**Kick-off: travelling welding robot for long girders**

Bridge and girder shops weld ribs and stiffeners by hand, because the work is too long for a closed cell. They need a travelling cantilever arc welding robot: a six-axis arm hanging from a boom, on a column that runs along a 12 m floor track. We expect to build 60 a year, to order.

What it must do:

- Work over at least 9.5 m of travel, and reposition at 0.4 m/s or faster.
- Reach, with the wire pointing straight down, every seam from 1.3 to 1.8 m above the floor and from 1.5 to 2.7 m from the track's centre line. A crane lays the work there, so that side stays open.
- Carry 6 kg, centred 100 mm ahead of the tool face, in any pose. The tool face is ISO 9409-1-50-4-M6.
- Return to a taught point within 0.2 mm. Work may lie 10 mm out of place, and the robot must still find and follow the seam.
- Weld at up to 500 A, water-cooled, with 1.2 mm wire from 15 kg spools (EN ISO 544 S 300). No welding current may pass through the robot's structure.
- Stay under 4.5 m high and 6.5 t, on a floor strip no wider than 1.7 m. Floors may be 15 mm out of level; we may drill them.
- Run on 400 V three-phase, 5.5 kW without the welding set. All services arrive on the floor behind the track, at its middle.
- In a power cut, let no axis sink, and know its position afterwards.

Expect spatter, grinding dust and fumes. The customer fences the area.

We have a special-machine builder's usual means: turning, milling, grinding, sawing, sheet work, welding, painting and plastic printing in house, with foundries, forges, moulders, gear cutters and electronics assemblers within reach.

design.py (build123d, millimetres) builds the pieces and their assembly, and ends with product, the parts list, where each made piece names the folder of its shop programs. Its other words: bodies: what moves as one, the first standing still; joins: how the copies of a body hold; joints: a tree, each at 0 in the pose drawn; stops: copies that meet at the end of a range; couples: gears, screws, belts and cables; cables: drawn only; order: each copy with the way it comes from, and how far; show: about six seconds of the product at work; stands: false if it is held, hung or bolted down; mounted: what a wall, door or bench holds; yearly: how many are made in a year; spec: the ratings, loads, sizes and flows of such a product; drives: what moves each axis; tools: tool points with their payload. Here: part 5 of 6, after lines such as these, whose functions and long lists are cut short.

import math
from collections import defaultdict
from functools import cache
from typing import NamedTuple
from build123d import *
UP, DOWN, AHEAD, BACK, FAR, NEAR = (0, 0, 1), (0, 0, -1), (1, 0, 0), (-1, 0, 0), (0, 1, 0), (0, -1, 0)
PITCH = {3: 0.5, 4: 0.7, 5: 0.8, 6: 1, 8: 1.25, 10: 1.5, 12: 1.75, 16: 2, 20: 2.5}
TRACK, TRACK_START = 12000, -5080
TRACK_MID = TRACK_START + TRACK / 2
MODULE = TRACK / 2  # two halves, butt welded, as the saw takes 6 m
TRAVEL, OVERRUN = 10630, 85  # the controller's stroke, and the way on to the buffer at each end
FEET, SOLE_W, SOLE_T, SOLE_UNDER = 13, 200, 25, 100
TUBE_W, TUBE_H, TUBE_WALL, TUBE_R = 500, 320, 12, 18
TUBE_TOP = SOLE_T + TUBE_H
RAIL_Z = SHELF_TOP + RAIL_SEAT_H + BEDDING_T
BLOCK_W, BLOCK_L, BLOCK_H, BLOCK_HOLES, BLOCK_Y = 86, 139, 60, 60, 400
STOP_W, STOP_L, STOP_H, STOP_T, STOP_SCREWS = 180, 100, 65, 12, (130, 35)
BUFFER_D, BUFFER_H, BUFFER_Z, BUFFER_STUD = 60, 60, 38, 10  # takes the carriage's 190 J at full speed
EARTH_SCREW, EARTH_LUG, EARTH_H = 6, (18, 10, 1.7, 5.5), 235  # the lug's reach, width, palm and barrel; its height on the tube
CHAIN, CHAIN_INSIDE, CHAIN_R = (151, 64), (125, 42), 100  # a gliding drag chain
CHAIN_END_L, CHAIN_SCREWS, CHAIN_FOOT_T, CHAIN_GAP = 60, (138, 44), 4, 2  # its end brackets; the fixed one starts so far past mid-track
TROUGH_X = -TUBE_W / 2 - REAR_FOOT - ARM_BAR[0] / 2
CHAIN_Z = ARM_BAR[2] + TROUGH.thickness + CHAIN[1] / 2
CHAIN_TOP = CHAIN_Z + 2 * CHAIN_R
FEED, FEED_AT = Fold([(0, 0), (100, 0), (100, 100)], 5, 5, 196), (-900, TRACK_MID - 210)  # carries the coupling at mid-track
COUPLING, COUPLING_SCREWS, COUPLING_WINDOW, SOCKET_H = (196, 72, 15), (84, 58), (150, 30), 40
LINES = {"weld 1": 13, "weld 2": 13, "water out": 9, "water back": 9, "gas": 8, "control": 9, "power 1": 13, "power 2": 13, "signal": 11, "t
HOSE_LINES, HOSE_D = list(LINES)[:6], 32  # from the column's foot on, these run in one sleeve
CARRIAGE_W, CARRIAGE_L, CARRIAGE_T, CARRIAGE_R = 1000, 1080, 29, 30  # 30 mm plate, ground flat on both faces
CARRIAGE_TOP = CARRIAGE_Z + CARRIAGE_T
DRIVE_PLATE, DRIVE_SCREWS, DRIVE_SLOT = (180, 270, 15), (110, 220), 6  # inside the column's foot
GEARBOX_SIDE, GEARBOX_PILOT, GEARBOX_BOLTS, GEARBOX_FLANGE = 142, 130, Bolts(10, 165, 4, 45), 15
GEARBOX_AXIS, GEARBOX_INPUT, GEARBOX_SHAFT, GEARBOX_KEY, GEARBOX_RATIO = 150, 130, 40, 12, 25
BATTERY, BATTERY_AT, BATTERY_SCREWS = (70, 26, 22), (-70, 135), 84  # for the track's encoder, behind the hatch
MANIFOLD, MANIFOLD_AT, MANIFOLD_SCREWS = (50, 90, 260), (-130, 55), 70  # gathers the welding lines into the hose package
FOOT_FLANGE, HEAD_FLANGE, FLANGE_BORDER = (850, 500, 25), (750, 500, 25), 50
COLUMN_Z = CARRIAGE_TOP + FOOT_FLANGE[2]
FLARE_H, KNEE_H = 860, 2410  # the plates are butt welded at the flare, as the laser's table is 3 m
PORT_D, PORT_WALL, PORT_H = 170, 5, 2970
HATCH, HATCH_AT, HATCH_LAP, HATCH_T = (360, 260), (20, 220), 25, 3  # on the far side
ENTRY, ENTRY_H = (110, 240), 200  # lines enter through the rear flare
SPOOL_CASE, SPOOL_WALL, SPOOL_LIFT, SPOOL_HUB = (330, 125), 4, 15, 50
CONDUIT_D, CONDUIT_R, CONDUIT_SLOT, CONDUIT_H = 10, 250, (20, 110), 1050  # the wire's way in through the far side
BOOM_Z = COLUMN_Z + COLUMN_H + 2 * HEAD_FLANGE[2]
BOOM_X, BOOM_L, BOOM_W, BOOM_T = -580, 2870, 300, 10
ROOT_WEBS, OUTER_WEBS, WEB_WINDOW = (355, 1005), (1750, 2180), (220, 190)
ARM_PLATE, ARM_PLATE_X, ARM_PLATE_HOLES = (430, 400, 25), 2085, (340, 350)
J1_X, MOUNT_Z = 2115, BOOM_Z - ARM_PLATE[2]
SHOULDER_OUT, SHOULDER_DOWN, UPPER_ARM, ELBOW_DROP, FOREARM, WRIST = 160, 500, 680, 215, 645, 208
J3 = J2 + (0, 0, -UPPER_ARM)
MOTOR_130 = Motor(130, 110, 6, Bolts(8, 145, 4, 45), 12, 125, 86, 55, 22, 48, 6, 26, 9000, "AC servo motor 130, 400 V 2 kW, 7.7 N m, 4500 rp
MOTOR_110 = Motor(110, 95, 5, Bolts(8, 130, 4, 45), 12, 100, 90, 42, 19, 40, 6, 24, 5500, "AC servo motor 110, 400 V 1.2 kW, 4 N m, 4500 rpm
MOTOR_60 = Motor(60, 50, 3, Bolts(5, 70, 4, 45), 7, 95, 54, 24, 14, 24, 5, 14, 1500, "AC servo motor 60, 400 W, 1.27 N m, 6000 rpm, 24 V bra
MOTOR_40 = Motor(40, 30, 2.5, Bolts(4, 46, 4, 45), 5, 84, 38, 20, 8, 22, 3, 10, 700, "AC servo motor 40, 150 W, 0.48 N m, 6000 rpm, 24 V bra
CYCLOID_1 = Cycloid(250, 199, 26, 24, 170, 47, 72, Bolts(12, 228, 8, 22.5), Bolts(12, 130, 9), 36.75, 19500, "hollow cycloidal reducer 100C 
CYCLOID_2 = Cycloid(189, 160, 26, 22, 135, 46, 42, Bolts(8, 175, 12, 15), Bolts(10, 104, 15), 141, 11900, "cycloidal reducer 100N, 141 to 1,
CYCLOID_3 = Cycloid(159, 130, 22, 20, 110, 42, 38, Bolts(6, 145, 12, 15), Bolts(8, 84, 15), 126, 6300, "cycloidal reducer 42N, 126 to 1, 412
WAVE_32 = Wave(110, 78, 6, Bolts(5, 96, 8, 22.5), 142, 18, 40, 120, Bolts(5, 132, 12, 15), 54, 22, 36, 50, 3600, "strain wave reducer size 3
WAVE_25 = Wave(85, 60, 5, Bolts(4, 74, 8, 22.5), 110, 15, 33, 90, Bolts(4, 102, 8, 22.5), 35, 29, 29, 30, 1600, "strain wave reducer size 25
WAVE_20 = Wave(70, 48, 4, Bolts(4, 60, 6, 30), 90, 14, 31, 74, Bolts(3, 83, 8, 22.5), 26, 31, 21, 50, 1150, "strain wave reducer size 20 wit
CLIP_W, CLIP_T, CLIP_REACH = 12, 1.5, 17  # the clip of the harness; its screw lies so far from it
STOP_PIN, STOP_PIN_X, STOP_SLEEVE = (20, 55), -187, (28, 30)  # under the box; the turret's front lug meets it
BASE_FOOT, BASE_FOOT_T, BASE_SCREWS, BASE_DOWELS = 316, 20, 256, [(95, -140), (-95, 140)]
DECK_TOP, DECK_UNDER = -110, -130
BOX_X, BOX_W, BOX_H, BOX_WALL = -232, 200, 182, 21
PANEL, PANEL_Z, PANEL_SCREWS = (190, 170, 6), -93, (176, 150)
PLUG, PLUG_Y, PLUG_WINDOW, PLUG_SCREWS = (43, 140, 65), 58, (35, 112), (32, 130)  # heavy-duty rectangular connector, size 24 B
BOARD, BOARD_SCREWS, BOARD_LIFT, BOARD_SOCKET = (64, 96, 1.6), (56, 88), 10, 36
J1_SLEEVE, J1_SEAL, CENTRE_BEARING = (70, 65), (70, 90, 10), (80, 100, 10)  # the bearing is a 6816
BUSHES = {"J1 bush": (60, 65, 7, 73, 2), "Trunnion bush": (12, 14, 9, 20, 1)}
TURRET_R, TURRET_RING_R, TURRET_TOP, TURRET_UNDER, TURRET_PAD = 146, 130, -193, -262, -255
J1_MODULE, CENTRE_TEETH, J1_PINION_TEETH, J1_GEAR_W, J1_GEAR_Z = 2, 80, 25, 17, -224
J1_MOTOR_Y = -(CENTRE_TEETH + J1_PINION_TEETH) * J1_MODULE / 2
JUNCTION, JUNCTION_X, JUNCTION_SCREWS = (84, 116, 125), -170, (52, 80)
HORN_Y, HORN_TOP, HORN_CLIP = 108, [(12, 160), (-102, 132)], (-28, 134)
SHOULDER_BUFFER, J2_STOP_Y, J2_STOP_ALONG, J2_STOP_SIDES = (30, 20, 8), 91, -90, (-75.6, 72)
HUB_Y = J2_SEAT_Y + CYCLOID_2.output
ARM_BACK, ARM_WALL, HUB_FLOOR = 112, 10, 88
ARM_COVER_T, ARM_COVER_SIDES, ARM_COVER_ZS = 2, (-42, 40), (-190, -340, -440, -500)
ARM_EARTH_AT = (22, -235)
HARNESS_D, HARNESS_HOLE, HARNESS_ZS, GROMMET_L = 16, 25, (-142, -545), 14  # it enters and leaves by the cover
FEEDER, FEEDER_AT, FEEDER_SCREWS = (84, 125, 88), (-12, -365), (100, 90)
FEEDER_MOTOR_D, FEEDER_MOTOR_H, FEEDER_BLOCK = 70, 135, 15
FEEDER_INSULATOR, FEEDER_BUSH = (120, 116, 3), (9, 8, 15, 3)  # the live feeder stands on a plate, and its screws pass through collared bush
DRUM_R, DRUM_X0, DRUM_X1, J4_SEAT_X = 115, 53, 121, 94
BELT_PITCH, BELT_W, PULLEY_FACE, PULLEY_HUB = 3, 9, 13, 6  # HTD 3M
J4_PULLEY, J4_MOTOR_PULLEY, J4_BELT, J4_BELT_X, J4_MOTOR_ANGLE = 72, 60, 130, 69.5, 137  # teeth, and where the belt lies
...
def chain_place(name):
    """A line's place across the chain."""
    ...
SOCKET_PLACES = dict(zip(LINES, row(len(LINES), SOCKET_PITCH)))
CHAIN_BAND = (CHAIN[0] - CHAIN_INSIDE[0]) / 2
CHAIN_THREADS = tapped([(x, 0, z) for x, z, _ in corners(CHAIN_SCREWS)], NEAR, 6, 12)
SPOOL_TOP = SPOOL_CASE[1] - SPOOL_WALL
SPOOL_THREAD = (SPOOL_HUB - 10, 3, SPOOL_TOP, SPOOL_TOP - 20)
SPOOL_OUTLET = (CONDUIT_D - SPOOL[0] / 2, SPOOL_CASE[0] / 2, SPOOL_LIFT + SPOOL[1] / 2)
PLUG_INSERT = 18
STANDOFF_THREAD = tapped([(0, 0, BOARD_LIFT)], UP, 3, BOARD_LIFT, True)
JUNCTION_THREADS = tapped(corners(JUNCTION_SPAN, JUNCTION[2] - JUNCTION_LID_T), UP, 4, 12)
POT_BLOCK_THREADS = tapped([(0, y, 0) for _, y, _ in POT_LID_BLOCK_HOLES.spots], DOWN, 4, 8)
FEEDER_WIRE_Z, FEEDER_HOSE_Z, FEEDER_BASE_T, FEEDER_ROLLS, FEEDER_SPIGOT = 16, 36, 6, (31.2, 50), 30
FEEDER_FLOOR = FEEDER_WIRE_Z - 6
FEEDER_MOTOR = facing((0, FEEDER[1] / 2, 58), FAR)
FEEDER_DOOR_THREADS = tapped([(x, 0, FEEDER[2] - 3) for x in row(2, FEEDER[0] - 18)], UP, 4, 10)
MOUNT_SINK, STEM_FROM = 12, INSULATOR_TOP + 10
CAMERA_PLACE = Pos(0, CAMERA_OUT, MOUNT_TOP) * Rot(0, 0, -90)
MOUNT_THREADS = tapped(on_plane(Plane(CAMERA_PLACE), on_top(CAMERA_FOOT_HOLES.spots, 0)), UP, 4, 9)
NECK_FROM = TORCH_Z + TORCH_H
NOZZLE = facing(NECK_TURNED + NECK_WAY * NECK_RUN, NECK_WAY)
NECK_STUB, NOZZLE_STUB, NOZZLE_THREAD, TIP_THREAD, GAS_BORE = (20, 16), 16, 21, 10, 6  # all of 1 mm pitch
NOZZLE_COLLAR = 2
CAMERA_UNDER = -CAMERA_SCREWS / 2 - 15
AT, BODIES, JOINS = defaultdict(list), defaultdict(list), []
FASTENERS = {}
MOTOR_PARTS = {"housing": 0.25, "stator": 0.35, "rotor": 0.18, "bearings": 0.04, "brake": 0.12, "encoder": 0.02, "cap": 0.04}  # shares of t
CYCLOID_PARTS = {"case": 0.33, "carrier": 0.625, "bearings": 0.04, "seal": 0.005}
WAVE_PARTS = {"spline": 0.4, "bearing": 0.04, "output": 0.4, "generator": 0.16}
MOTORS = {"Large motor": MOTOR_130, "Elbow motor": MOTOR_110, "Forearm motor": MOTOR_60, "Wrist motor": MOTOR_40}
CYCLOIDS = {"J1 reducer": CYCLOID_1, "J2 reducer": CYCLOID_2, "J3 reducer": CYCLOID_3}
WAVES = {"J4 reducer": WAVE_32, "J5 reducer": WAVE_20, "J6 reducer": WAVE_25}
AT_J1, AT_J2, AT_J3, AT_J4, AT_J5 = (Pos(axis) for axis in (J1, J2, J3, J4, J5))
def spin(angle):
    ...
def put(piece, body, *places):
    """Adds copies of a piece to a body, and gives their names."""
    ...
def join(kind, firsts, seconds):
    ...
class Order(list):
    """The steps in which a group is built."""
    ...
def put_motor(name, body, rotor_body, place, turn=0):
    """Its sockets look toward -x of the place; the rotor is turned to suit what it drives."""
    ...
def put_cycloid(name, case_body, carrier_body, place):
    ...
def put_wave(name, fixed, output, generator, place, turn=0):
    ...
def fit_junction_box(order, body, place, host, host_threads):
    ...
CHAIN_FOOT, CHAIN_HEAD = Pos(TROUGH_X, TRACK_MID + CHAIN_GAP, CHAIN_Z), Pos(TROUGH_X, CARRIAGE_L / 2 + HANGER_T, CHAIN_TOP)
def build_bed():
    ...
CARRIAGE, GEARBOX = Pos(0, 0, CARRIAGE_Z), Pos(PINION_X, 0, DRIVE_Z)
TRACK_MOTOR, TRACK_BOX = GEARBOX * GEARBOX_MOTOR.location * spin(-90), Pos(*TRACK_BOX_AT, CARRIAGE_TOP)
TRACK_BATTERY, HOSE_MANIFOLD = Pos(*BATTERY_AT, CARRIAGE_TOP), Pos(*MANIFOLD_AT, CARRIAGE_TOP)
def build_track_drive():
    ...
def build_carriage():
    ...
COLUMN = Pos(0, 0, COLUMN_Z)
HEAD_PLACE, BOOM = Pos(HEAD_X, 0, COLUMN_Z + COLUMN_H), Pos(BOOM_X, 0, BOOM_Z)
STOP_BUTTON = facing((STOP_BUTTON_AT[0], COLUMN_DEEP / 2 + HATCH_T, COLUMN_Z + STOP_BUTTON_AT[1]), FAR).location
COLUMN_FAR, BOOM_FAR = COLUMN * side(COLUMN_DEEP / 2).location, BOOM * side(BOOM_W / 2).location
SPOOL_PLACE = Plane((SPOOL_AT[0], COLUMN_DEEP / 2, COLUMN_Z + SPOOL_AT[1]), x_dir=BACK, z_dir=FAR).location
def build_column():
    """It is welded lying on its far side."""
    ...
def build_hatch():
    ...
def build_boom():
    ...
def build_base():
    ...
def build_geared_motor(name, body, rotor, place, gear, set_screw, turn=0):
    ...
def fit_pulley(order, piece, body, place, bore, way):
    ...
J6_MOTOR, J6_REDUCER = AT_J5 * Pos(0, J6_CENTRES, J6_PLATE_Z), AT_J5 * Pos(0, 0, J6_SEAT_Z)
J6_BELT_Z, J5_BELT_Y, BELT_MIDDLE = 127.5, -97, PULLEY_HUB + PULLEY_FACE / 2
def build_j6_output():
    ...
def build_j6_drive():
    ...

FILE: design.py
def build_wrist_head():
    """The belt goes into the open room; the motor's pulley enters its loop through the plate."""
    order = Order()
    order.fit(put("Wrist head", "wrist", AT_J5))
    order.fit_group("J6 output", build_j6_output(), UP, 90)
    order.screw("wrist", J6_REDUCER, wave_threads(WAVE_25), J6_SEAT_Z - J6_ROOM_Z, 16)
    order.fit(put("J6 belt", "wrist", AT_J5 * Pos(0, 0, J6_BELT_Z) * spin(90)), DOWN, 40)
    order.fit(put("J6 motor plate", "wrist", AT_J5 * Pos(0, 0, J6_PLATE_Z)), DOWN, 30)
    order.fit_group("J6 drive", build_j6_drive(), DOWN, 40)
    order.screw("wrist", J6_MOTOR, tapped(circle_of(MOTOR_40.bolts, Pos()), DOWN, 4, J6_PLATE_T), MOTOR_40.flange, 10, past=MOTOR_40.body + MOTOR_40.cap_h)
    order.screw("wrist", AT_J5, HEAD_PLATE_HOLES, J6_PLATE_T, 14)
    order.press("J6 mouth", "flange", AT_J5 * Pos(0, 0, J6_SLEEVE_Z), DOWN, 20, ["J6 sleeve-1"])
    return order


J5_REDUCER_PLACE, J5_MOTOR = AT_J4 * J5_REDUCER.location, AT_J4 * J5_PLATE_PLANE.location


def build_wrist():
    order, trunnion = Order(), AT_J5 * facing((0, YOKE_Y1, 0), FAR).location
    yoke = order.fit(put("Wrist yoke", "wrist", AT_J5))
    join("press", order.fit(put("Trunnion", "wrist", trunnion), FAR, 20), yoke)
    for end, way in ((TRUNNION_OUT, UP), (-TRUNNION_IN, DOWN)):
        order.bush("Trunnion bush", "wrist", trunnion * facing((0, 0, end), way).location, ["Trunnion-1"])
    order.fit(put_wave("J5 reducer", "forearm", "wrist", "J5 input", J5_REDUCER_PLACE), NEAR, 40)
    order.screw("wrist", AT_J5, YOKE_J5_HOLES, WAVE_20.flange, 20)
    fit_pulley(order, "J5 pulley", "J5 input", AT_J5 * facing((0, J5_BELT_Y + BELT_MIDDLE, 0), NEAR).location, WAVE_20.shaft, NEAR)
    order.fit_group("wrist head", build_wrist_head(), UP, 120)
    order.screw("wrist", AT_J5, YOKE_HEAD_HOLES, HEAD_TOP - HEAD_SINK - J6_PLATE_Z, 55)
    bearing = trunnion * Pos(0, 0, TRUNNION_COLLAR[1])
    rings = order.fit(put("Support bearing inner", "wrist", bearing) + put("Support bearing outer", "forearm", bearing), FAR, 20)
    join("press", rings[:1], ["Trunnion-1"])
    return order


def build_j5_drive():
    order = Order()
    order.fit(put("J5 motor plate", "forearm", J5_MOTOR))
    order.fit(put_motor("Forearm motor", "forearm", "J5 rotor", J5_MOTOR), FAR, 40)
    order.screw("forearm", J5_MOTOR, tapped(circle_of(MOTOR_60.bolts, Pos()), DOWN, 5, J5_PLATE[2]), MOTOR_60.flange, 12, past=MOTOR_60.body + MOTOR_60.cap_h)
    fit_pulley(order, "J5 motor pulley", "J5 rotor", J5_MOTOR * Pos(0, 0, BELT_FLOOR - J5_BELT_Y - BELT_MIDDLE), MOTOR_60.shaft, NEAR)
    return order


J4_REDUCER_PLACE, J4_PLATE = AT_J3 * J4_REDUCER.location, AT_J3 * J4_PLATE_PLANE.location
J4_MOTOR, J4_SLEEVE_END = J4_PLATE * Pos(*J4_MOTOR_AT) * spin(-90), AT_J3 * facing(on_j4(J4_SLEEVE_X), AHEAD).location


def build_forearm():
    """J5's motor is plugged in before the far cheek closes its room."""
    order, body = Order(), "forearm"
    forearm = order.fit(put("Forearm", body, AT_J4))
    order.press("J4 sleeve", body, J4_SLEEVE_END, BACK, 30, forearm)
    order.fit(put_wave("J4 reducer", "elbow", body, "J4 input", J4_REDUCER_PLACE), BACK, 110)
    order.screw(body, AT_J4, FORE_HUB_HOLES, WAVE_32.flange, 30)
    order.fit_group("wrist", build_wrist(), FAR, 200)
    order.screw(body, J5_REDUCER_PLACE, wave_threads(WAVE_20), J5_SEAT_Y - BELT_FLOOR, 14)
    order.fit_group("J5 drive", build_j5_drive(), NEAR, 170)
    order.screw(body, AT_J4, FORE_PLATE_HOLES, J5_PLATE[2], 12)
    join("press", order.dowel(body, AT_J4, FORE_DOWEL_HOLES, 20), forearm)
    order.fit(put("Far cheek", body, AT_J4), FAR, 30)
    order.screw(body, AT_J4, FORE_CHEEK_HOLES, FAR_CHEEK_T - FAR_SCREW_HOLES.sink, 35)
    order.fit(put("Lead cover", body, AT_J4 * side(FAR_Y + LEAD_COVER_T).location), FAR, 20)
    order.screw(body, AT_J4, FAR_COVER_HOLES, LEAD_COVER_T, 8, "Button screw")
    belt = Plane((FORE_L, J5_BELT_Y, 0), x_dir=(J5_MOTOR_AT[0] - FORE_L, 0, J5_MOTOR_AT[1]), z_dir=NEAR)
    order.append({"put": put("J5 belt", body, AT_J4 * belt.location), "in_place": "wound"})  # slipped on slack in the open room, then tightened
    order.fit(put("Belt cover", body, AT_J4 * side(CHEEK_OUT).location), NEAR, 20)
    order.screw(body, AT_J4, FORE_COVER_HOLES, BELT_COVER_T, 10, "Button screw")
    return order


def build_j4_drive():
    order = Order()
    order.fit(put("J4 motor plate", "elbow", J4_PLATE))
    order.fit(put_motor("Forearm motor", "elbow", "J4 rotor", J4_MOTOR), BACK, 40)
    order.screw("elbow", J4_PLATE, J4_PLATE_MOTOR_HOLES, MOTOR_60.flange, 16, past=MOTOR_60.body + MOTOR_60.cap_h)
    fit_pulley(order, "J4 motor pulley", "J4 rotor", J4_MOTOR * Pos(0, 0, J4_BELT_X - BELT_MIDDLE - J4_PLATE_X + J4_PLATE_T), MOTOR_60.shaft, AHEAD)
    return order


POT = AT_J3 * POT_PLANE.location
J1_MOTOR_PLACE, J2_MOTOR_PLACE, J3_MOTOR_PLACE = AT_J1 * J1_MOTOR.location, AT_J1 * J2_MOTOR.location, AT_J3 * J3_MOTOR.location


def build_pot_lid():
    order, lid = Order(), POT * Pos(0, 0, POT_H)
    order.fit(put("Pot lid", "elbow", lid))
    order.fit(put("Plug block", "elbow", lid * Rot(0, 180, 0)), BACK, 30)
    order.screw("elbow", lid * Rot(0, 180, 0), POT_BLOCK_THREADS, POT_LID_T, 8, "Button screw")
    return order


def build_elbow():
    order, body = Order(), "elbow"
    order.fit(put("Elbow", body, AT_J3))
    order.fit(put_cycloid("J3 reducer", body, "upper arm", AT_J3 * J3_REDUCER.location), FAR, 140)
    order.screw(body, AT_J3, ELBOW_J3_HOLES, CYCLOID_3.flange, 30)
    order.fit_group("J3 drive", build_geared_motor("Elbow motor", body, "J3 rotor", J3_MOTOR_PLACE, "J3 input gear", input_gear_screw(MOTOR_110, CYCLOID_3)), NEAR, 200)
    order.screw(body, AT_J3, ELBOW_MOTOR_HOLES, MOTOR_110.flange, 20)
    order.screw(body, AT_J3, J3_PORT[0], -2, 10, "Set screw")
    for hole in ELBOW_BUFFER_HOLES:
        order.screw_in("Elbow buffer", body, AT_J3, hole)
    pot = order.fit(put("Connector pot", body, POT), AHEAD, 30)
    order.screw(body, AT_J3, ELBOW_POT_HOLES, POT_WALL, 12)
    order.press("Pot seal", body, POT * Pos(0, 0, POT_WALL - POT_SEAL_T), AHEAD, POT_H + 20, pot)
    entry = POT * facing(POT_ENTRY.spots[0], POT_ENTRY.out).location
    order.press("Harness grommet", body, entry, Plane(entry).z_dir, 30, pot)
    order.fit_group("pot lid", build_pot_lid(), AHEAD, 40)
    order.screw(body, POT, POT_LID_HOLES, POT_LID_T, 10, "Button screw")
    order.fit_group("forearm", build_forearm(), AHEAD, 150)
    order.screw(body, J4_REDUCER_PLACE, wave_threads(WAVE_32), J4_SEAT_X - J4_ROOM_X, 20)
    order.fit(put("J4 pulley", "J4 input", AT_J3 * facing(on_j4(J4_BELT_X + PULLEY_FACE / 2), BACK).location), BACK, 200)
    order.screw("J4 input", J4_REDUCER_PLACE, J4_INPUT_THREADS, PULLEY_FACE - J4_PULLEY_SEAT - J4_PULLEY_RECESS.depth, 12)
    order.fit(put("J4 belt", body, AT_J3 * facing(on_j4(J4_BELT_X), AHEAD).location * spin(J4_MOTOR_ANGLE)), BACK, 60)
    order.fit_group("J4 drive", build_j4_drive(), BACK, 60)
    order.screw(body, AT_J3, ELBOW_PLATE_HOLES, J4_PLATE_T, 20)
    order.screw(body, J4_PLATE, J4_PLATE_SIGHT_HOLE, 0, 10, "Set screw")
    order.press("J4 mouth", "forearm", J4_SLEEVE_END, BACK, 20, ["J4 sleeve-1"])
    return order


FEEDER_PAD, TURRET_BOX = AT_J2 * FEEDER_PLANE.location, AT_J1 * facing((JUNCTION_X, 0, TURRET_PAD), DOWN).location
FEEDER_PLACE = FEEDER_PAD * Pos(0, 0, FEEDER_INSULATOR[2])
J1_PLUG = J1_MOTOR_PLACE * spin(90) * Plane(motor_sockets(MOTOR_130)[0], x_dir=BACK, z_dir=FAR).location

def build_arm():
    order, body = Order(), "turret"
    turret = order.fit(put("Turret", body, AT_J1))
    join("press", order.fit(put("J1 seal", body, AT_J1 * Pos(0, 0, SEAL_FLOOR)), UP, 90), turret)
    bearing = AT_J1 * Pos(0, 0, GEAR_FLOOR - CENTRE_BEARING[2])
    rings = order.fit(put("Centre bearing inner", "J1 input", bearing) + put("Centre bearing outer", body, bearing), UP, 80)
    JOINS.extend([[rings[0], "J1 centre gear-1", "press"], [rings[1], turret[0], "glue"]])
    order.fit(put_cycloid("J1 reducer", body, "carriage", AT_J1 * J1_REDUCER.location) + put("J1 centre gear", "J1 input", AT_J1 * Pos(0, 0, J1_GEAR_Z)), UP, 80)
    order.screw(body, AT_J1, TURRET_J1_HOLES, CYCLOID_1.flange, 40)
    order.fit_group("J1 drive", build_geared_motor("Large motor", body, "J1 rotor", J1_MOTOR_PLACE, "J1 pinion", J1_PINION_SCREW, 90 + 180 / J1_PINION_TEETH), DOWN, 300)
    order.screw(body, AT_J1, TURRET_MOTOR_HOLES, MOTOR_130.flange, 25)
    order.fit(put_cycloid("J2 reducer", body, "upper arm", AT_J1 * J2_REDUCER.location), FAR, 180)
    order.screw(body, AT_J1, TURRET_J2_HOLES, CYCLOID_2.flange, 35)
    order.fit_group("J2 drive", build_geared_motor("Large motor", body, "J2 rotor", J2_MOTOR_PLACE, "J2 input gear", input_gear_screw(MOTOR_130, CYCLOID_2)), NEAR, 260)
    order.screw(body, AT_J1, TURRET_J2_MOTOR_HOLES, MOTOR_130.flange, 25)
    order.screw_in("Grease plug", body, AT_J1, TURRET_GREASE_HOLE)
    for piece, (port, _) in zip(("Grease nipple", "Drain plug"), J2_PORTS):
        order.screw_in(piece, body, AT_J1, port)
    for hole in TURRET_BUFFER_HOLES:
        order.screw_in("Shoulder buffer", body, AT_J1, hole)
    order.fit(put("Harness clip", body, AT_J1 * facing(TURRET_CLIP_HOLE.spots[0], FAR).location), FAR, 30)
    order.screw(body, AT_J1, TURRET_CLIP_HOLE, CLIP_T, 10, "Button screw")
    order.press("Motor plug", body, J1_PLUG, BACK, 15, ["Large motor housing-2"])
    order.earth(body, AT_J1, TURRET_EARTH_HOLE, FAR)
    fit_junction_box(order, body, TURRET_BOX, AT_J1, TURRET_BOX_HOLES)
    order.fit_group("base", build_base(), UP, 160)
    order.screw("carriage", AT_J1 * J1_REDUCER.location, cycloid_threads(CYCLOID_1), DECK_TOP - DECK_UNDER, 40)
    order.bush("J1 bush", "carriage", AT_J1 * facing((0, 0, TURRET_UNDER), DOWN).location, ["J1 sleeve-1"])

    body = "upper arm"
    order.fit(put("Upper arm", body, AT_J2), FAR, 150)
    order.screw(body, AT_J1 * J2_REDUCER.location, cycloid_threads(CYCLOID_2), HUB_FLOOR - HUB_Y, 35)
    order.fit_group("elbow", build_elbow(), NEAR, 300)
    order.screw(body, AT_J3 * J3_REDUCER.location, cycloid_threads(CYCLOID_3), HUB_FLOOR - HUB_Y, 30)
    for outlet in ARM_OUTLETS:
        order.screw(body, AT_J2, outlet, 0, 10, "Set screw")
    order.earth(body, AT_J2, ARM_EARTH_HOLE, UP)
    cover = order.fit(put("Upper arm cover", body, AT_J2 * side(ARM_BACK + ARM_COVER_T).location), FAR, 50)
    for holes in ARM_COVER_HOLES:
        order.screw(body, AT_J2, holes, ARM_COVER_T, 10, "Button screw")
    for z in HARNESS_ZS:
        order.press("Cover grommet", body, AT_J2 * facing((0, ARM_BACK, z), FAR).location, FAR, 20, cover)
    order.fit(put("Feeder insulator", body, FEEDER_PAD), NEAR, 20)
    housing = put("Feeder housing", body, FEEDER_PLACE)
    works = put("Feeder motor", body, FEEDER_PLACE * FEEDER_MOTOR.location) + put("Feeder roll", body, *[FEEDER_PLACE * Pos(spot) for spot in corners(FEEDER_ROLLS, FEEDER_FLOOR)])
    join("press", works, housing)  # the rolls turn on their axles, geared to the motor inside the bought feeder
    order.fit(housing + works + put("Feeder door", body, FEEDER_PLACE), NEAR, 260)
    order.screw(body, FEEDER_PLACE, FEEDER_DOOR_THREADS, 3, 10, "Button screw")
    order.fit(put("Feeder bush", body, *[FEEDER_PLACE * Pos(spot) for spot in corners(FEEDER_SCREWS, FEEDER_BASE_T)]), NEAR, 20)
    order.screw(body, AT_J2, ARM_FEEDER_HOLES, FEEDER_INSULATOR[2] + FEEDER_BASE_T + FEEDER_BUSH[3], 20)
    return order


CAMERA_BRACKET_PLACE = AT_J5 * CAMERA_PLACE
SEAM_CAMERA = CAMERA_BRACKET_PLACE * CAMERA_SEAT


def build_station():
    order, body = build_bed(), "carriage"
    blocks = [Pos(x, y, RAIL_Z) for x, y in BLOCKS]
    order.fit(put("Guide block", body, *blocks), NEAR, BLOCK_Y + BLOCK_L - TRACK_START)
    order.fit_group("carriage", build_carriage(), UP, 200)
    order.screw(body, blocks, BLOCK_THREADS, CARRIAGE_T, 45)
    order.fit_group("track drive", build_track_drive(), UP, 260)
    order.screw(body, CARRIAGE, CARRIAGE_DRIVE_HOLES, DRIVE_PLATE[2], 35)
    order.fit_group("column", build_column(), UP, 300)
    order.screw(body, CARRIAGE, CARRIAGE_FOOT_HOLES, FOOT_FLANGE[2], 50, singly=True)
    order.fit_group("hatch", build_hatch(), FAR, 80)
    order.screw(body, COLUMN_FAR, HATCH_HOLES, HATCH_T, 12, "Button screw")
    order.fit(put("Spool case", body, SPOOL_PLACE), FAR, 30)
    order.screw(body, COLUMN_FAR, SPOOL_HOLES, SPOOL_WALL, 16, "Button screw")
    order.fit(put("Wire spool", body, SPOOL_PLACE * Pos(0, 0, SPOOL_LIFT)), FAR, SPOOL_CASE[1])
    order.fit(put("Spool lid", body, SPOOL_PLACE), FAR, 30)
    order.fit_group("boom", build_boom(), UP, 100)
    order.screw(body, HEAD_PLACE, HEAD_FLANGE_HOLES[0], HEAD_FLANGE[2], 45)
    order.fit_group("arm", build_arm(), DOWN, 100)
    order.screw(body, Pos(ARM_PLATE_X, 0, MOUNT_Z), ARM_PLATE_FOOT_HOLES, BASE_FOOT_T, 40, singly=True)
    for wall, middles, holes in ((COLUMN * wall_place("Shaft back"), BACK_HAND_HOLES, SHAFT_BACK_HOLES), (BOOM_FAR, BOOM_HAND_HOLES, BOOM_SIDE_HOLES)):
        order.fit(put("Hand hole cover", body, *[wall * Pos(*at, -HATCH_T) for at in middles]), -Plane(wall).z_dir, 20)
        order.screw(body, wall, holes, HATCH_T, 12, "Button screw")

    body = "flange"
    order.fit(put("Insulating flange", body, AT_J5), UP, 30)
    order.fit(put("Insulator washer", body, *[AT_J5 * Pos(spot) for spot in moved(INSULATOR_TOOL_HOLES.spots, DOWN, INSULATOR_SINK)]), UP, 20)
    order.screw(body, AT_J5, TOOL_HOLES, INSULATOR_T - INSULATOR_SINK + INSULATOR_WASHER[2], 20)
    order.fit(put("Collision mount", body, AT_J5), UP, 30)
    order.screw(body, AT_J5, INSULATOR_MOUNT_HOLES, MOUNT_H - MOUNT_SINK, 25)
    torch = {"Torch body": AT_J5, "Torch core": AT_J5, "Torch neck": AT_J5, **dict.fromkeys(("Nozzle insulator", "Gas nozzle", "Contact tip"), AT_J5 * NOZZLE.location)}
    order.fit([name for piece, place in torch.items() for name in put(piece, body, place)], UP, 60)
    order.fit(put("Camera bracket", body, CAMERA_BRACKET_PLACE), FAR, 60)
    order.screw(body, AT_J5, MOUNT_THREADS, CAMERA_BRACKET.thickness, 10)
    order.fit(put("Seam camera", body, SEAM_CAMERA), FAR, 60)
    order.screw(body, CAMERA_BRACKET_PLACE, CAMERA_HOLES, CAMERA[0] - CAMERA_SINK, 20)
    return order


ORDER = build_station()


# ================================================================ cables
def on(body, place, *points):
    return [(body, (place * Pos(point)).position) for point in points]


def cable(d, *stretches, bend=0, finish="black rubber"):
    """Runs from corner to corner, and rounds each as widely as its legs allow, up to the radius bend or a little over three diameters."""
    points = [point for stretch in stretches for point in stretch]
    legs = [b - a for (_, a), (_, b) in zip(points, points[1:])]
    turns = [0, *(math.tan(math.radians(before.get_angle(after) / 2)) for before, after in zip(legs, legs[1:])), 0]
    radii = [min(bend or 3.2 * d, leg.length / (a + b + 1e-9)) for leg, a, b in zip(legs, turns, turns[1:])]
    ways = [leg.normalized() for leg in legs]
    through = [(*points[0], ways[0])]
    for k, (body, corner) in enumerate(points[1:-1]):
        reach = min(radii[k:k + 2]) * turns[k + 1]
        through += [(body, corner - ways[k] * reach, ways[k]), (body, corner + ways[k + 1] * reach, ways[k + 1])]
    through.append((*points[-1], ways[-1]))
    through = [through[0], *(point for before, point in zip(through, through[1:]) if (point[1] - before[1]).length > 1)]
    return {"d": d, "finish": finish, "through": [[body, [round(v, 2) for v in at], [round(v, 3) for v in way]] for body, at, way in through]}


def to_socket(body, motor, place, which, lead=28):
    """The last straight of a lead: 0 is power and brake, 1 the encoder."""
    mouth = motor_sockets(motor)[which]
    return on(body, place * spin(90), moved([mouth], FAR, lead)[0], mouth)


WORLD = Pos()
RISER_XS, LINE_RUN, HOSE_RUN, WIRE_RUN = (MANIFOLD_AT[0], 100), BOOM_Z + 52, BOOM_Z + 88, BOOM_Z + 200
COUPLING_X, ENTRY_Z, WIRE_Y = FEED_AT[0] + FEED.corners[1][0] + COUPLING[2], COLUMN_Z + ENTRY_H, 100
J1_WAYS = {"hose": (12, -4), "wire": (4, 24), "power": (-21, 6), "signal": (-14, -18)}  # side by side in J1's bore
EARTH = "#9bb52a plastic"


def round_the_loop(x):
    """The lower run lies in the trough; the upper one glides on it, and rises to the carriage."""
    end, glide = CHAIN_HEAD.position.Y + CHAIN_END_L, CHAIN_Z + CHAIN[1]
    turn = end + (TRACK_MID + TRAVEL / 2 + OVERRUN) / 2 + CHAIN_R / 2  # the loop goes half as far as the carriage
    loop = [Vector(turn, CHAIN_Z + CHAIN_R) + polar(CHAIN_R / math.cos(math.pi / 8), angle) for angle in row(4, 45)]
    return (on("frame", WORLD, *[(x, at.X, at.Y) for at in loop], (x, turn - 150, CHAIN_TOP), (x, turn - 950, glide))
            + on("carriage", WORLD, (x, end + 900, glide), (x, end + 100, CHAIN_TOP)))


def lane(name):
    return 19 - 1.1 * chain_place(name)


def through_chain(name):
    """From the coupling through the middle stool and the chain, up behind the carriage, and to the rear flare's window."""
    across, start = chain_place(name), FEED_AT[1] + SOCKET_PLACES[name]
    x, rise = TROUGH_X - across, CARRIAGE_L / 2 - 190 - 0.5 * across
    return (on("frame", WORLD, (COUPLING_X + SOCKET_H, start, CHAIN_Z), (x, start, CHAIN_Z)) + round_the_loop(x)
            + on("carriage", WORLD, (x, rise, CHAIN_TOP), (x, rise, ENTRY_Z - 70), (-400 - 0.6 * across, lane(name), ENTRY_Z)))


def up_the_column(y, run):
    """Through the diaphragms, in front of the port, and along the boom under its sleeves."""
    low, high = RISER_XS
    return on("carriage", WORLD, (low, y, COLUMN_Z + KNEE_H + 60), (high, y, COLUMN_Z + PORT_H - 170), (high, y, run), (BOOM_X + OUTER_WEBS[0] + 60, y, run))


def to_plug(name, y):
    return (through_chain(name) + on("carriage", WORLD, (RISER_XS[0], lane(name), ENTRY_Z)) + up_the_column(lane(name), LINE_RUN)
            + on("carriage", WORLD, (PLUG_X - 190, y, LINE_RUN), (PLUG_X, y, LINE_RUN), (PLUG_X, y, MOUNT_Z + PANEL_Z + PLUG[1] / 2 + 4)))


def through_j1(name, above, below):
    at = J1_WAYS[name]
    return on("carriage", AT_J1, (*at, above), (*at, DECK_TOP - 30)) + on("turret", AT_J1, (*at, TURRET_UNDER), (*at, below))


def over_j2(aside=0):
    """From the turret's box to the clip on the horn, and in an arch over the shoulder's hub; it is longer than any angle of J2 needs."""
    x, y, z = HORN_CLIP[0] + aside, HORN_Y + CLIP_T + HARNESS_D / 2, TURRET_PAD - 45 + aside
    return (on("turret", AT_J1, (JUNCTION_X - aside, BOX_SIDE, z), (JUNCTION_X - aside, y, z), (SHOULDER_OUT + x, y, z))
            + on("turret", AT_J2, (x, y, HORN_CLIP[1] - 32)) + on("upper arm", AT_J2, (x - 40, ARCH_Y, 0)))


def from_pot(axis, which):
    """Through the pot's seal; it turns in under the web at once, out of the upper arm's way."""
    y, z = POT_AT[0] + row(2, POT_COLUMNS)[which], POT_AT[1] + POT_LEADS[axis][1]
    x = POT_LOBE_X - 13 - 10 * which
    return on("elbow", AT_J3, on_j4(POT_X + POT_H - POT_BLOCK[2], (y, z)), on_j4(x, (y, z)), on_j4(x - 32 + 7 * which, (31 + 8 * which, z)))


def through_j4(axis, which, angle, *rest):
    """A wrist lead, round the back of the elbow and through the sleeve above the torch cable."""
    (y, z), start = polar(J4_SLEEVE[1] / 2 - 2.8, angle), from_pot(axis, which)
    rear, turn = 8 + 0.9 * y, start[-1][1] - J3
    return (start + on("elbow", AT_J3, (rear, turn.Y, turn.Z), on_j4(rear, (y, z)), on_j4(J4_PLATE_X, (y, z)))
            + on("forearm", AT_J4, (20, y, z), (60, y, z), (100, y, 27 + 0.3 * z), *rest))


COIL_R, COIL_PITCH, COIL_HOOK = 26.2, 9, [(26.2, -8.3), (10.9, -14.7), (-3.7, 0)]


def to_j6(which, angle):
    """On through the far cheek; a loose coil there winds up as J5 turns, and its end hooks into the trunnion."""
    (x, z), steps, floor = LEAD_WAY_START, 14 - 4 * which, FAR_Y - COIL_ROOM[1] + 3
    start, aside = 157.5, 4 - 8 * which
    coil = [swung(COIL_R / math.cos(math.pi / 8), 0, start - 45 * k, floor + (steps - 1 - k) * COIL_PITCH / 8) for k in range(steps)]
    hook = [swung(*at, start + 22.5 - 45 * steps, floor) for at in COIL_HOOK]
    turn, socket_z = YOKE_GAP[1] - 14, J6_PLATE_Z + motor_sockets(MOTOR_40)[which][2]
    return (through_j4("J6", which, angle, (125, 30 - aside, 55 + aside), (x - 6, 55, z + aside), (x - 6, coil[0].Y, z + aside)) + on("forearm", AT_J5, (-55, coil[0].Y, 0), *coil[:steps // 2])
            + on("wrist", AT_J5, *coil[steps // 2:], *hook, (hook[-1].X, turn, hook[-1].Z), (-64 + 12 * which, turn - 8 * which, hook[-1].Z - 6 * which), (-64 + 12 * which, J6_CENTRES, socket_z))
            + to_socket("wrist", MOTOR_40, J6_MOTOR, which)[1:])


def switch_lead(way):
    """Inside the tube to mid-track, out under it, and under the trough to the coupling."""
    switch, hole = TRACK_MID + way * (MODULE / 2 - SWITCH_Y), TRACK_MID + way * LEAD_OUT
    return on("frame", WORLD, (0, switch, TUBE_TOP), (0, switch, SOLE_T + 60), (0, hole, SOLE_T + 60), (0, hole, 8)) + to_coupling(hole, 18 + 6 * way)


def to_coupling(y, across):
    """Along the floor, and into the coupling under its sockets."""
    x, end, z = COUPLING_X + SOCKET_H, FEED_AT[1] + across, CHAIN_Z - 27
    return on("frame", WORLD, (x, y, 8), (x, end, z), (COUPLING_X, end, z))


def from_lug(body, copy, straight=20):
    reach, _, _, barrel_d = EARTH_LUG
    return on(body, AT["Earth lug"][copy], (reach, 0, barrel_d / 2), (reach + straight, 0, barrel_d / 2))


PLUG_BACK, ARCH_Y, HARNESS_Y, TORCH_CABLE_Z = BOX_X - PANEL[2] + PLUG_INSERT, 200, 58, -3
BOX_SIDE, BOX_END, FEEDER_END = JUNCTION[1] / 2, JUNCTION[0] / 2, -FEEDER[1] / 2 - FEEDER_BLOCK
# Each line is tied at the diaphragms and webs, through the hand holes, and the windows have edge strip; ties, strip and the boxes' glands are left out
CABLES = [
    # welding current, cooling water, gas and the cores of feeder, mount and camera, to the manifold in the column's foot
    *[cable(LINES[name], through_chain(name), on("carriage", WORLD, (MANIFOLD_AT[0] - MANIFOLD[0] / 2, lane(name), ENTRY_Z)), bend=CHAIN_R) for name in HOSE_LINES],
    # the hose package on to the feeder; its slack loop behind the shoulder lets J2 swing out to its buffer, and gives way as the arm folds back
    cable(HOSE_D, on("carriage", HOSE_MANIFOLD, (0, 0, MANIFOLD[2])), up_the_column(MANIFOLD_AT[1], HOSE_RUN), on("carriage", AT_J1, (-260, J1_WAYS["hose"][1], HOSE_RUN - MOUNT_Z)), through_j1("hose", HOSE_RUN - MOUNT_Z, -370),
          on("turret", AT_J2, (-185, 190, -90)), on("upper arm", AT_J2, (-330, 205, -320), (-295, 110, -485)),
          on("upper arm", FEEDER_PLACE, (-140, FEEDER_END, FEEDER_HOSE_Z), (-FEEDER[0] / 2, FEEDER_END + 25, FEEDER_HOSE_Z)), bend=5 * HOSE_D),
    # the wire's insulating conduit, in wide bends from the spool straight into the feeder's rolls
    cable(CONDUIT_D, on("carriage", SPOOL_PLACE, SPOOL_OUTLET, moved([SPOOL_OUTLET], FAR, 60)[0]), on("carriage", WORLD, (CONDUIT_X, WIRE_Y, COLUMN_Z + CONDUIT_H + 300), (CONDUIT_X, WIRE_Y, COLUMN_Z + KNEE_H), (RISER_XS[1], WIRE_Y, WIRE_RUN)),
          through_j1("wire", WIRE_RUN - MOUNT_Z, -360), on("turret", AT_J2, (-330, 160, 45)), on("upper arm", AT_J2, (-285, 150, -190)),
          on("upper arm", FEEDER_PLACE, (0, 220, FEEDER_WIRE_Z), (0, FEEDER[1] / 2, FEEDER_WIRE_Z)), bend=CONDUIT_R),
    # the water-cooled power cable of a through-arm torch, with the liner in its middle; the cores of mount and camera run in its jacket, and are not drawn apart
    # its loop behind the elbow gives J3 and J5 their length
    cable(TORCH_CABLE_D, on("upper arm", FEEDER_PLACE, (0, FEEDER_END, FEEDER_WIRE_Z), (0, FEEDER_END - 58, FEEDER_WIRE_Z)), on("upper arm", AT_J3, (-180, 115, -35), (-195, 130, -190)),
          on("elbow", AT_J3, on_j4(-50, (0, TORCH_CABLE_Z)), on_j4(J4_PLATE_X, (0, TORCH_CABLE_Z))), on("forearm", AT_J4, (20, 0, TORCH_CABLE_Z), (55, 0, TORCH_CABLE_Z), (120, 0, -56), (FORE_L - 140, 0, -42)),
          on("wrist", AT_J5, (0, 0, -36), (0, 0, J6_SLEEVE_Z)), on("flange", AT_J5, (0, 0, STEM_FROM)), bend=4 * TORCH_CABLE_D),
    *[cable(CHAIN_BAND, on("frame", CHAIN_FOOT, (x, CHAIN_END_L, 0)), round_the_loop(TROUGH_X + x), on("carriage", CHAIN_HEAD, (x, CHAIN_END_L, 0)), bend=CHAIN_R, finish="black plastic")
      for x in row(2, CHAIN[0] - CHAIN_BAND)],
    # track
    cable(LINES["track"], through_chain("track"), on("carriage", TRACK_BOX, (0, 0, ENTRY_Z - CARRIAGE_TOP), (0, 0, JUNCTION[2])), bend=CHAIN_R),
    cable(11, on("carriage", TRACK_BOX, (BOX_END, 42, 90), (BOX_END + 45, 42, 90), (BOX_END + 75, -5, 330)), to_socket("carriage", MOTOR_130, TRACK_MOTOR, 0, 87)),
    cable(7, on("carriage", TRACK_BOX, (BOX_END, -5, 90), (BOX_END + 25, -5, 90), (BOX_END + 25, -5, 180), (BOX_END + 110, 10, 280)), to_socket("carriage", MOTOR_130, TRACK_MOTOR, 1, 59)),
    cable(6, on("carriage", TRACK_BOX, (BOX_END, 45, 30), (175, 45, 30), (175, 190, 30), (115, 210, 345)), on("carriage", STOP_BUTTON, (0, 0, -HATCH_T - 45))),
    cable(4, on("carriage", TRACK_BOX, (BOX_END, 25, 12), (145, 25, 12)), on("carriage", TRACK_BATTERY, (0, -BATTERY[1] / 2, 12))),
    *[cable(5, switch_lead(way)) for way in (-1, 1)],
    # earth: the bed to the coupling, carriage, turret and upper arm to their boxes, the arm's base to its power plug; each motor's earth core also serves its link
    cable(4, from_lug("frame", 0, 150), on("frame", WORLD, (-TUBE_W / 2 - 60, TRACK_MID - LEAD_OUT - 20, 8)), to_coupling(TRACK_MID - LEAD_OUT - 20, -18), finish=EARTH),
    cable(4, from_lug("carriage", 1, 12), on("carriage", TRACK_BOX, (0, BOX_SIDE + 14, 20), (0, BOX_SIDE, 20)), finish=EARTH),
    cable(4, from_lug("turret", 2, 14), on("turret", AT_J1, (JUNCTION_X + BOX_END + 16, 32, TURRET_PAD - 35), (JUNCTION_X + BOX_END, 32, TURRET_PAD - 35)), finish=EARTH),
    cable(4, from_lug("carriage", 3, 7), on("carriage", AT_J1, (-125, 20, -82), (-170, PLUG_Y - 6, -82), (PLUG_BACK, PLUG_Y, -82)), finish=EARTH),
    cable(4, over_j2(14), on("upper arm", AT_J2, (ARM_EARTH_AT[0], ARCH_Y, HARNESS_ZS[0] + 20)), from_lug("upper arm", 4, 22)[::-1], bend=4 * HARNESS_D, finish=EARTH),
    # arm: to its plugs, through J1 to the turret's box, over J2, inside the upper arm, and in a second arch over J3 to the pot
    *[cable(LINES[name], to_plug(name, y), bend=CHAIN_R) for name, y in (("power 1", PLUG_Y + 6.5), ("power 2", PLUG_Y - 6.5), ("signal", -PLUG_Y))],
    *[cable(d, on("carriage", AT_J1, (PLUG_BACK, plug, -60), (-155, plug * 0.9, -60)), through_j1(name, -58, -330), on("turret", AT_J1, (JUNCTION_X + BOX_END, J1_WAYS[name][1], -330)))
      for name, d, plug in (("power", 14, PLUG_Y), ("signal", 12, -PLUG_Y))],
    cable(4, on("carriage", AT_J1, (BOX_X + BOARD_LIFT + BOARD[2], 0, PANEL_Z - BOARD_SOCKET), (BOX_X + 40, 0, PANEL_Z - BOARD_SOCKET), (BOX_X + 40, -PLUG_Y, PANEL_Z - 20), (PLUG_BACK, -PLUG_Y, PANEL_Z - 20))),
    cable(11, on("turret", AT_J1, (JUNCTION_X + 10, -BOX_SIDE, -355), (JUNCTION_X + 10, J1_MOTOR_Y, -355)), on("turret", J1_PLUG, (0, -5, MOTOR_PLUG[2] - MOTOR_PLUG_GRIP))),
    cable(7, on("turret", AT_J1, (JUNCTION_X + 25, -30, TURRET_PAD - JUNCTION[2]), (JUNCTION_X + 25, -30, -408)), to_socket("turret", MOTOR_130, J1_MOTOR_PLACE, 1, 50)),
    cable(11, on("turret", AT_J1, (JUNCTION_X + BOX_END, -40, -365), (-80, -32, -365), (-55, -32, -410), (44, -45, -425)), to_socket("turret", MOTOR_130, J2_MOTOR_PLACE, 0, 38)),
    cable(7, on("turret", AT_J1, (JUNCTION_X + BOX_END, -50, -345), (-95, -48, -345), (-80, -48, -425), (18, -52, -436), (24, -80, -465), (40, -160, -474)), to_socket("turret", MOTOR_130, J2_MOTOR_PLACE, 1, 30)),
    cable(HARNESS_D, over_j2(), on("upper arm", AT_J2, *[(0, y, z) for z, ys in zip(HARNESS_ZS, ((ARCH_Y, HARNESS_Y), (HARNESS_Y, ARCH_Y - 15))) for y in ys]),
          on("elbow", AT_J3, (-30, ARCH_Y + 15, -90)), on("elbow", POT, *[(*polar(radius, POT_ENTRY_ANGLE), POT_ENTRY_Z) for radius in (POT_D / 2 + 75, POT_INSIDE / 2 - 7)])),
    # from the pot to the motors of J3 to J6
    *[cable(d, from_pot("J3", which), on("elbow", AT_J3, (-30 - 10 * which, 31 + 8 * which, -90), (-60 - 10 * which, -45, -70), (-100, -50 - 20 * which, -25)), to_socket("elbow", MOTOR_110, J3_MOTOR_PLACE, which))
      for which, d in enumerate(POT_LEADS["J3"][0])],
    *[cable(d, from_pot("J4", which), on("elbow", AT_J3, (-8 - 10 * which, 31 + 8 * which, -101), (-22 - 12 * which, -25, -101)), to_socket("elbow", MOTOR_60, J4_MOTOR, which, 24))
      for which, d in enumerate(POT_LEADS["J4"][0])],
    *[cable(d, through_j4("J5", which, 125 - 25 * which, (130, 15 * which - 13, 58)), to_socket("forearm", MOTOR_60, J5_MOTOR, which)) for which, d in enumerate(POT_LEADS["J5"][0])],
    *[cable(d, to_j6(which, 75 - 23 * which), bend=COIL_R) for which, d in enumerate(POT_LEADS["J6"][0])],

    # the camera's supply and data leads
    *[cable(4, on("flange", AT_J5, (x, y, MOUNT_TOP), (x, y, MOUNT_TOP + 16)), on("flange", SEAM_CAMERA, *[(-CAMERA[0] / 2, across, CAMERA_UNDER - drop) for drop in (18, 0)]))
      for x, y, across in ((-18, 42, -9), (44, 14, 9))],
]


# ================================================================ what is made, and what is bought
STEEL, IRON, LIGHT_CASTING, ALUMINIUM = "structural steel S355", "ductile iron", "aluminium A356", "aluminium 6061-T6"
PALE, DARK = "#c4c8da paint", "#2e2e2c paint"
MADE = {
    (STEEL, PALE): ["Bed tube", "Shelf", "Rail seat", "Rack seat", "Front sole", "Rear sole", "Front gusset", "Rear gusset", "Trough arm", "Trough stool", "End stop", "Carriage plate", "Stop dog", "Chain hanger",
                    "Foot flange", "Head flange", "Flare side", "Hatch side", "Shaft side", "Far shaft side", *WALLS, "Diaphragm", "Column port",
                    "Boom flange", "Boom floor", "Boom side", "Far boom side", "Boom lid", "Boom heel", "Boom nose", "Root web", "Outer web", "Boom sleeve", "Arm plate"],
    (STEEL, "blackened steel"): ["Drive plate", "Push block", "Jack pad"],
    (STEEL, "steel"): ["J1 sleeve", "J4 sleeve", "J6 sleeve"],
    ("mild steel S235", PALE): ["Hatch cover", "Hand hole cover", "Feed bracket"],
    ("mild steel S235", "blackened steel"): ["J5 motor plate", "J6 motor plate", "Camera bracket", "J1 pointer"],
    ("galvanised steel DX51D", "zinc steel"): ["Trough"],
    (IRON, DARK): ["Base", "Turret", "Upper arm", "Elbow"],
    (LIGHT_CASTING, DARK): ["Forearm", "Far cheek", "Wrist yoke"],
    (ALUMINIUM, DARK): ["J4 motor plate", "Connector pot", "Wrist head"],
    ("mild steel S235", DARK): ["Connector panel"],
    ("steel DC01", DARK): ["Pot lid"],
    ("aluminium 5052-H32", DARK): ["Upper arm cover", "Lead cover"],
    ("aluminium 5052-H32", "#c2c1b9 paint"): ["Belt cover"],
    ("phenolic laminate", "#33261e plastic"): ["Insulating flange", "Feeder insulator"],
    ("acetal (POM)", "black plastic"): ["J4 mouth", "J6 mouth"],
    ("steel C45", "steel"): ["Trunnion"],
    ("steel C45", "blackened steel"): ["Tool flange"],
    ("FR4", "green plastic"): ["Battery board"],
}


def thread(male, d, pitch, z0, z1, about=Plane.XY):
    start, end = on_plane(about, [(0, 0, z0), (0, 0, z1)])
    return {"male": male, "d": d, "pitch": pitch, "from": start, "to": end}


def bought(sold_as, finish, grams, *tapped_holes, axial=(), material="steel"):
    holes = threads(*tapped_holes) + [thread(*sizes) for sizes in axial]
    return {"bought": sold_as, "finish": finish, "material": material, "grams": round(grams, 1), **({"threads": holes} if holes else {})}


GUIDE, RACK_SET = "profile rail guide 45, ball carriages with wipers, 78 kN", "rack and pinion set, module 3, hardened and ground"
GEARBOX_NAME = f"right-angle planetary gearbox {GEARBOX_SIDE} with long bearing nose, {GEARBOX_RATIO} to 1, 450 N m"
SPOOL_NAME = "insulating wire spool case with braked hub, for a 300 mm spool"
FEEDER_NAME, TORCH_NAME = "four-roll wire feeder, motor 42 V 100 W with tacho, gas valve", "robot MIG torch 500 A, water-cooled, swan neck"
STOP_NAME, BOX_NAME = "emergency stop button 22 mm, 2 NC, 24 V", "junction box IP65 with terminal rail and glands"
PIECES = {
    **{name: {"folder": name.lower().replace(" ", "_"), "material": material, "finish": finish} for (material, finish), names in MADE.items() for name in names},
    **{name: {"bought": f"{standard} {'' if standard == 'ISO2338' else 'M'}{size}x{length}"} for name, (standard, size, length) in FASTENERS.items()},
    "Rail": bought(GUIDE, "steel", 41500),
    "Guide block": bought(GUIDE, "steel", 2100, BLOCK_THREADS),
    "Rack": bought(RACK_SET, "steel", 11600),
    "Track pinion": bought(RACK_SET, "steel", 1200),
    "Buffer": bought("cellular polyurethane buffer 60 x 60, stud M10, 350 J", "black rubber", 130, axial=[(True, BUFFER_STUD, PITCH[BUFFER_STUD], 0, -STOP_T)], material="rubber"),
    "Overtravel switch": bought("inductive safety switch 24 V, two NC channels of 100 mA, 8 mm, flat housing", "black plastic", 35, material="PBT-GF30"),
    "Jack nut": {"bought": "ISO4032 M20"},
    **{f"{name} bedding": bought("epoxy casting resin for bedding machine guides", "grey plastic", grams, material="epoxy resin") for name, grams in (("Rail", 2600), ("Rack", 1400))},
    "Track battery": bought("encoder battery case with lithium cell AA 3.6 V and keyed lead", "black plastic", 50, material="ABS"),
    "Hose manifold": bought("insulating end block of a hose package: welding current 500 A, water, gas and control", "black plastic", 1800, material="PA6-GF30"),
    "Spool case": bought(SPOOL_NAME, "black plastic", 1200, axial=[(False, *SPOOL_THREAD[:2], SPOOL_TOP - 3, SPOOL_THREAD[3] - 5)], material="PA6-GF30"),
    "Spool lid": bought(SPOOL_NAME, "black plastic", 500, axial=[(True, *SPOOL_THREAD)], material="PA6-GF30"),
    "Wire spool": {**bought("welding wire G3Si1 1.2 mm on spool S 300, 15 kg", "copper", 15700), "prop": True},
    "Line coupling": bought("coupling plate with keyed sockets for welding current 500 A, gas, water, 400 V 25 A and signals", "grey plastic", 1500, material="PA6-GF30"),
    "Line clamp": bought("split strain relief block for ten lines", "black plastic", 200, material="PA6"),
    "Chain bracket": bought("end bracket for drag chain 125 x 42", "black plastic", 230, CHAIN_THREADS, material="PA6-GF30"),
    "Earth lug": bought("bare ring terminal 6 mm2, M6", "tin", 2.1, material="copper"),
    "Lock washer": bought("toothed lock washer DIN 6798 A, M6", "zinc steel", 0.3),
    "Insulator washer": bought("small washer ISO7092 M6, 11 x 1.6, zinc steel", "zinc steel", 0.8),
    "End washer": bought("large or penny washer ISO7093 M16, 50 x 3, zinc steel", "zinc steel", 41),
    **{name: bought("flanged plain bush {} x {} x {}, flange {}, plastic".format(*size), "dark grey plastic", grams, material="PA6") for (name, size), grams in zip(BUSHES.items(), (7, 0.8))},
    "Harness grommet": bought("split rubber grommet for a 25 mm hole, 25 x 16 x 14", "black rubber", 5, material="rubber"),
    "Cover grommet": bought("split rubber grommet for a 25 mm hole, 25 x 16, 2 mm panel", "black rubber", 4, material="rubber"),
    "Harness clip": bought("plastic-coated steel cable clip for a 16 mm harness, M5", "zinc steel", 9),
    "Pot seal": bought("split multi-cable sealing insert 52 x 12, eight cables, IP65", "black rubber", 26, material="rubber"),
    "Feeder bush": bought("insulating collar bush for M6", "black plastic", 1, material="PA6-GF30"),
    "Stop pin": bought("hardened dowel pin {} m6 x {}, ISO 8734".format(*STOP_PIN), "steel", 135, material="hardened steel"),
    "Stop sleeve": bought(f"polyurethane sleeve {STOP_PIN[0]} x {STOP_SLEEVE[0]} x {STOP_SLEEVE[1]}, 90 Shore A", "black rubber", 11, material="rubber"),
    **{name: bought("polyurethane buffer {} x {}, stud M{}, 90 Shore A".format(*size), "black rubber", grams, axial=[(True, size[2], PITCH[size[2]], 0, -1.25 * size[2])], material="rubber")
       for name, size, grams in (("Shoulder buffer", SHOULDER_BUFFER, 30), ("Elbow buffer", ELBOW_BUFFER, 16))},
    "Motor plug": bought("angled power plug for a servo motor, keyed, 400 V 16 A", "#8c998f paint", 140, material="aluminium A380"),
    **{f"{name} seal": bought(motor.sold_as, "black rubber", 6, material="rubber FKM") for name, motor in MOTORS.items() if motor.seal},
    "Gearbox case": bought(GEARBOX_NAME, DARK, 14500, GEARBOX_THREADS),
    "Gearbox output": bought(GEARBOX_NAME, "steel", 5900, SHAFT_END_THREAD),
    "Gearbox input": bought(GEARBOX_NAME, "steel", 800),
    **{f"{name} {part}": bought(motor.sold_as, {"housing": DARK, "stator": "copper", "encoder": "green plastic", "cap": "#9a9ba0 plastic"}.get(part, "steel"), share * motor.grams)
       for name, motor in MOTORS.items() for part, share in MOTOR_PARTS.items()},
    **{f"{name} {part}": bought(reducer.sold_as, "black rubber" if part == "seal" else "blackened steel", share * reducer.grams, *[cycloid_threads(reducer)] * (part == "carrier"))
       for name, reducer in CYCLOIDS.items() for part, share in CYCLOID_PARTS.items()},
    **{f"{name} {part}": bought(wave.sold_as, "blackened steel", share * wave.grams, *[wave_threads(wave)] * (part == "spline"), *[J4_INPUT_THREADS] * (part == "generator" and wave is WAVE_32))
       for name, wave in WAVES.items() for part, share in WAVE_PARTS.items()},
    "J1 centre gear": bought(CYCLOID_1.sold_as, "steel", 2700),
    "J1 pinion": bought("motor pinion, module 2, 25 teeth, hardened, bore 22", "steel", 330, J1_PINION_SCREW),
    "J2 input gear": bought(CYCLOID_2.sold_as, "steel", 390, input_gear_screw(MOTOR_130, CYCLOID_2)),
    "J3 input gear": bought(CYCLOID_3.sold_as, "steel", 290, input_gear_screw(MOTOR_110, CYCLOID_3)),
    "J1 seal": bought("shaft seal {} x {} x {} NBR".format(*J1_SEAL), "black rubber", 45, material="rubber NBR"),
    **{f"Centre bearing {part}": bought("ball bearing 6816, 80 x 100 x 10", "steel", grams) for part, grams in (("inner", 55), ("outer", 100))},
    **{f"Support bearing {part}": bought("sealed ball bearing 6805-2RS, 25 x 37 x 7", "steel", grams) for part, grams in (("inner", 8), ("outer", 14))},
    **{name: bought(f"timing pulley HTD 3M, {teeth} teeth, bore {shaft.shaft} with keyway", "aluminium", grams, pulley_screw(shaft.shaft), material=ALUMINIUM)
       for name, teeth, shaft, grams in (("J4 motor pulley", J4_MOTOR_PULLEY, MOTOR_60, 85), ("J5 pulley", J5_PULLEY, WAVE_20, 29), ("J5 motor pulley", J5_MOTOR_PULLEY, MOTOR_60, 29),
                                         ("J6 pulley", J6_PULLEY, WAVE_25, 31), ("J6 motor pulley", J6_MOTOR_PULLEY, MOTOR_40, 13))},
    "J4 pulley": bought(f"timing pulley HTD 3M, {J4_PULLEY} teeth, bored and drilled to order", "aluminium", 63, material=ALUMINIUM),
    **{f"{axis} belt": bought(f"timing belt HTD {teeth * BELT_PITCH}-3M-{BELT_W}", "black rubber", 0.075 * teeth, material="rubber CR") for axis, teeth in (("J4", J4_BELT), ("J5", J5_BELT), ("J6", J6_BELT))},
    "Stop button": bought(STOP_NAME, "#c0281e plastic", 30, axial=[(True, 22, 1, 0, -14)], material="PA6"),
    "Stop contacts": bought(STOP_NAME, "black plastic", 40, axial=[(False, 22, 1, -HATCH_T, -18)], material="PA6"),
    "Arm plug": bought("heavy-duty connector 24 B, 46 contacts and earth, keyed, 500 V 16 A, with hood and gland", "#8c998f paint", 650, material="aluminium A380"),
    "Standoff": bought(f"hexagon standoff M3 x {BOARD_LIFT}", "brass", 1.6, STANDOFF_THREAD, material="brass C360"),
    "Junction box": bought(BOX_NAME, "#8c998f paint", 750, JUNCTION_THREADS, material="aluminium A380"),
    "Junction lid": bought(BOX_NAME, "#8c998f paint", 150, material="aluminium A380"),
    **{name: bought(f"screw plug M{size}{nipple}", "zinc steel", grams, axial=[(True, size, PITCH[size], 0, -10)])
       for name, size, nipple, grams in (("Grease plug", 16, " with grease nipple", 40), ("Grease nipple", 10, " with grease nipple", 21), ("Drain plug", 10, "", 19), ("Outlet plug", 12, "", 26))},
    "Plug block": bought("block of keyed motor and encoder sockets, 400 V 10 A", "black plastic", 110, POT_BLOCK_THREADS, material="PA6"),
    "Feeder housing": bought(FEEDER_NAME, DARK, 1500, FEEDER_DOOR_THREADS, material="aluminium A380"),
    "Feeder roll": bought(FEEDER_NAME, "steel", 60),
    "Feeder door": bought(FEEDER_NAME, "#9c9a92 plastic", 50, material="PC"),
    "Feeder motor": bought(FEEDER_NAME, DARK, 2100),
    "Collision mount": bought("torch collision mount, hollow, switch 24 V NC", DARK, 560, MOUNT_THREADS, axial=[(False, TORCH_STEM, 1.5, MOUNT_TOP + MOUNT_COLLAR[1], STEM_FROM)], material=ALUMINIUM),
    "Torch body": bought(TORCH_NAME, "black plastic", 200, axial=[(True, TORCH_STEM, 1.5, MOUNT_TOP + MOUNT_COLLAR[1], STEM_FROM)], material="PA6-GF30"),
    "Torch core": bought(TORCH_NAME, "brass", 580, axial=[(False, NECK_STUB[0], 1, NECK_FROM, NECK_FROM - NECK_STUB[1] - 3)], material="brass C360"),
    "Torch neck": bought(TORCH_NAME, DARK, 520, material="copper",
                         axial=[(True, NECK_STUB[0], 1, NECK_FROM, NECK_FROM - NECK_STUB[1]), (True, NOZZLE_STUB, 1, 0, NECK_STUB[1], NOZZLE), (False, TIP_THREAD, 1, NECK_STUB[1], 0, NOZZLE)]),
    "Nozzle insulator": bought(TORCH_NAME, "black plastic", 4, axial=[(False, NOZZLE_STUB, 1, 0, NECK_STUB[1]), (True, NOZZLE_THREAD, 1, NOZZLE_COLLAR, NECK_STUB[1])], material="phenolic laminate"),
    "Gas nozzle": bought(TORCH_NAME, "blackened steel", 90, axial=[(False, NOZZLE_THREAD, 1, NOZZLE_COLLAR, NECK_STUB[1] + 3)], material="copper"),
    "Contact tip": bought(TORCH_NAME, "copper", 50, axial=[(True, TIP_THREAD, 1, NECK_STUB[1], 4)], material="copper"),
    "Seam camera": bought("laser seam tracking camera 24 V 5 W", DARK, 200, material=ALUMINIUM),
}
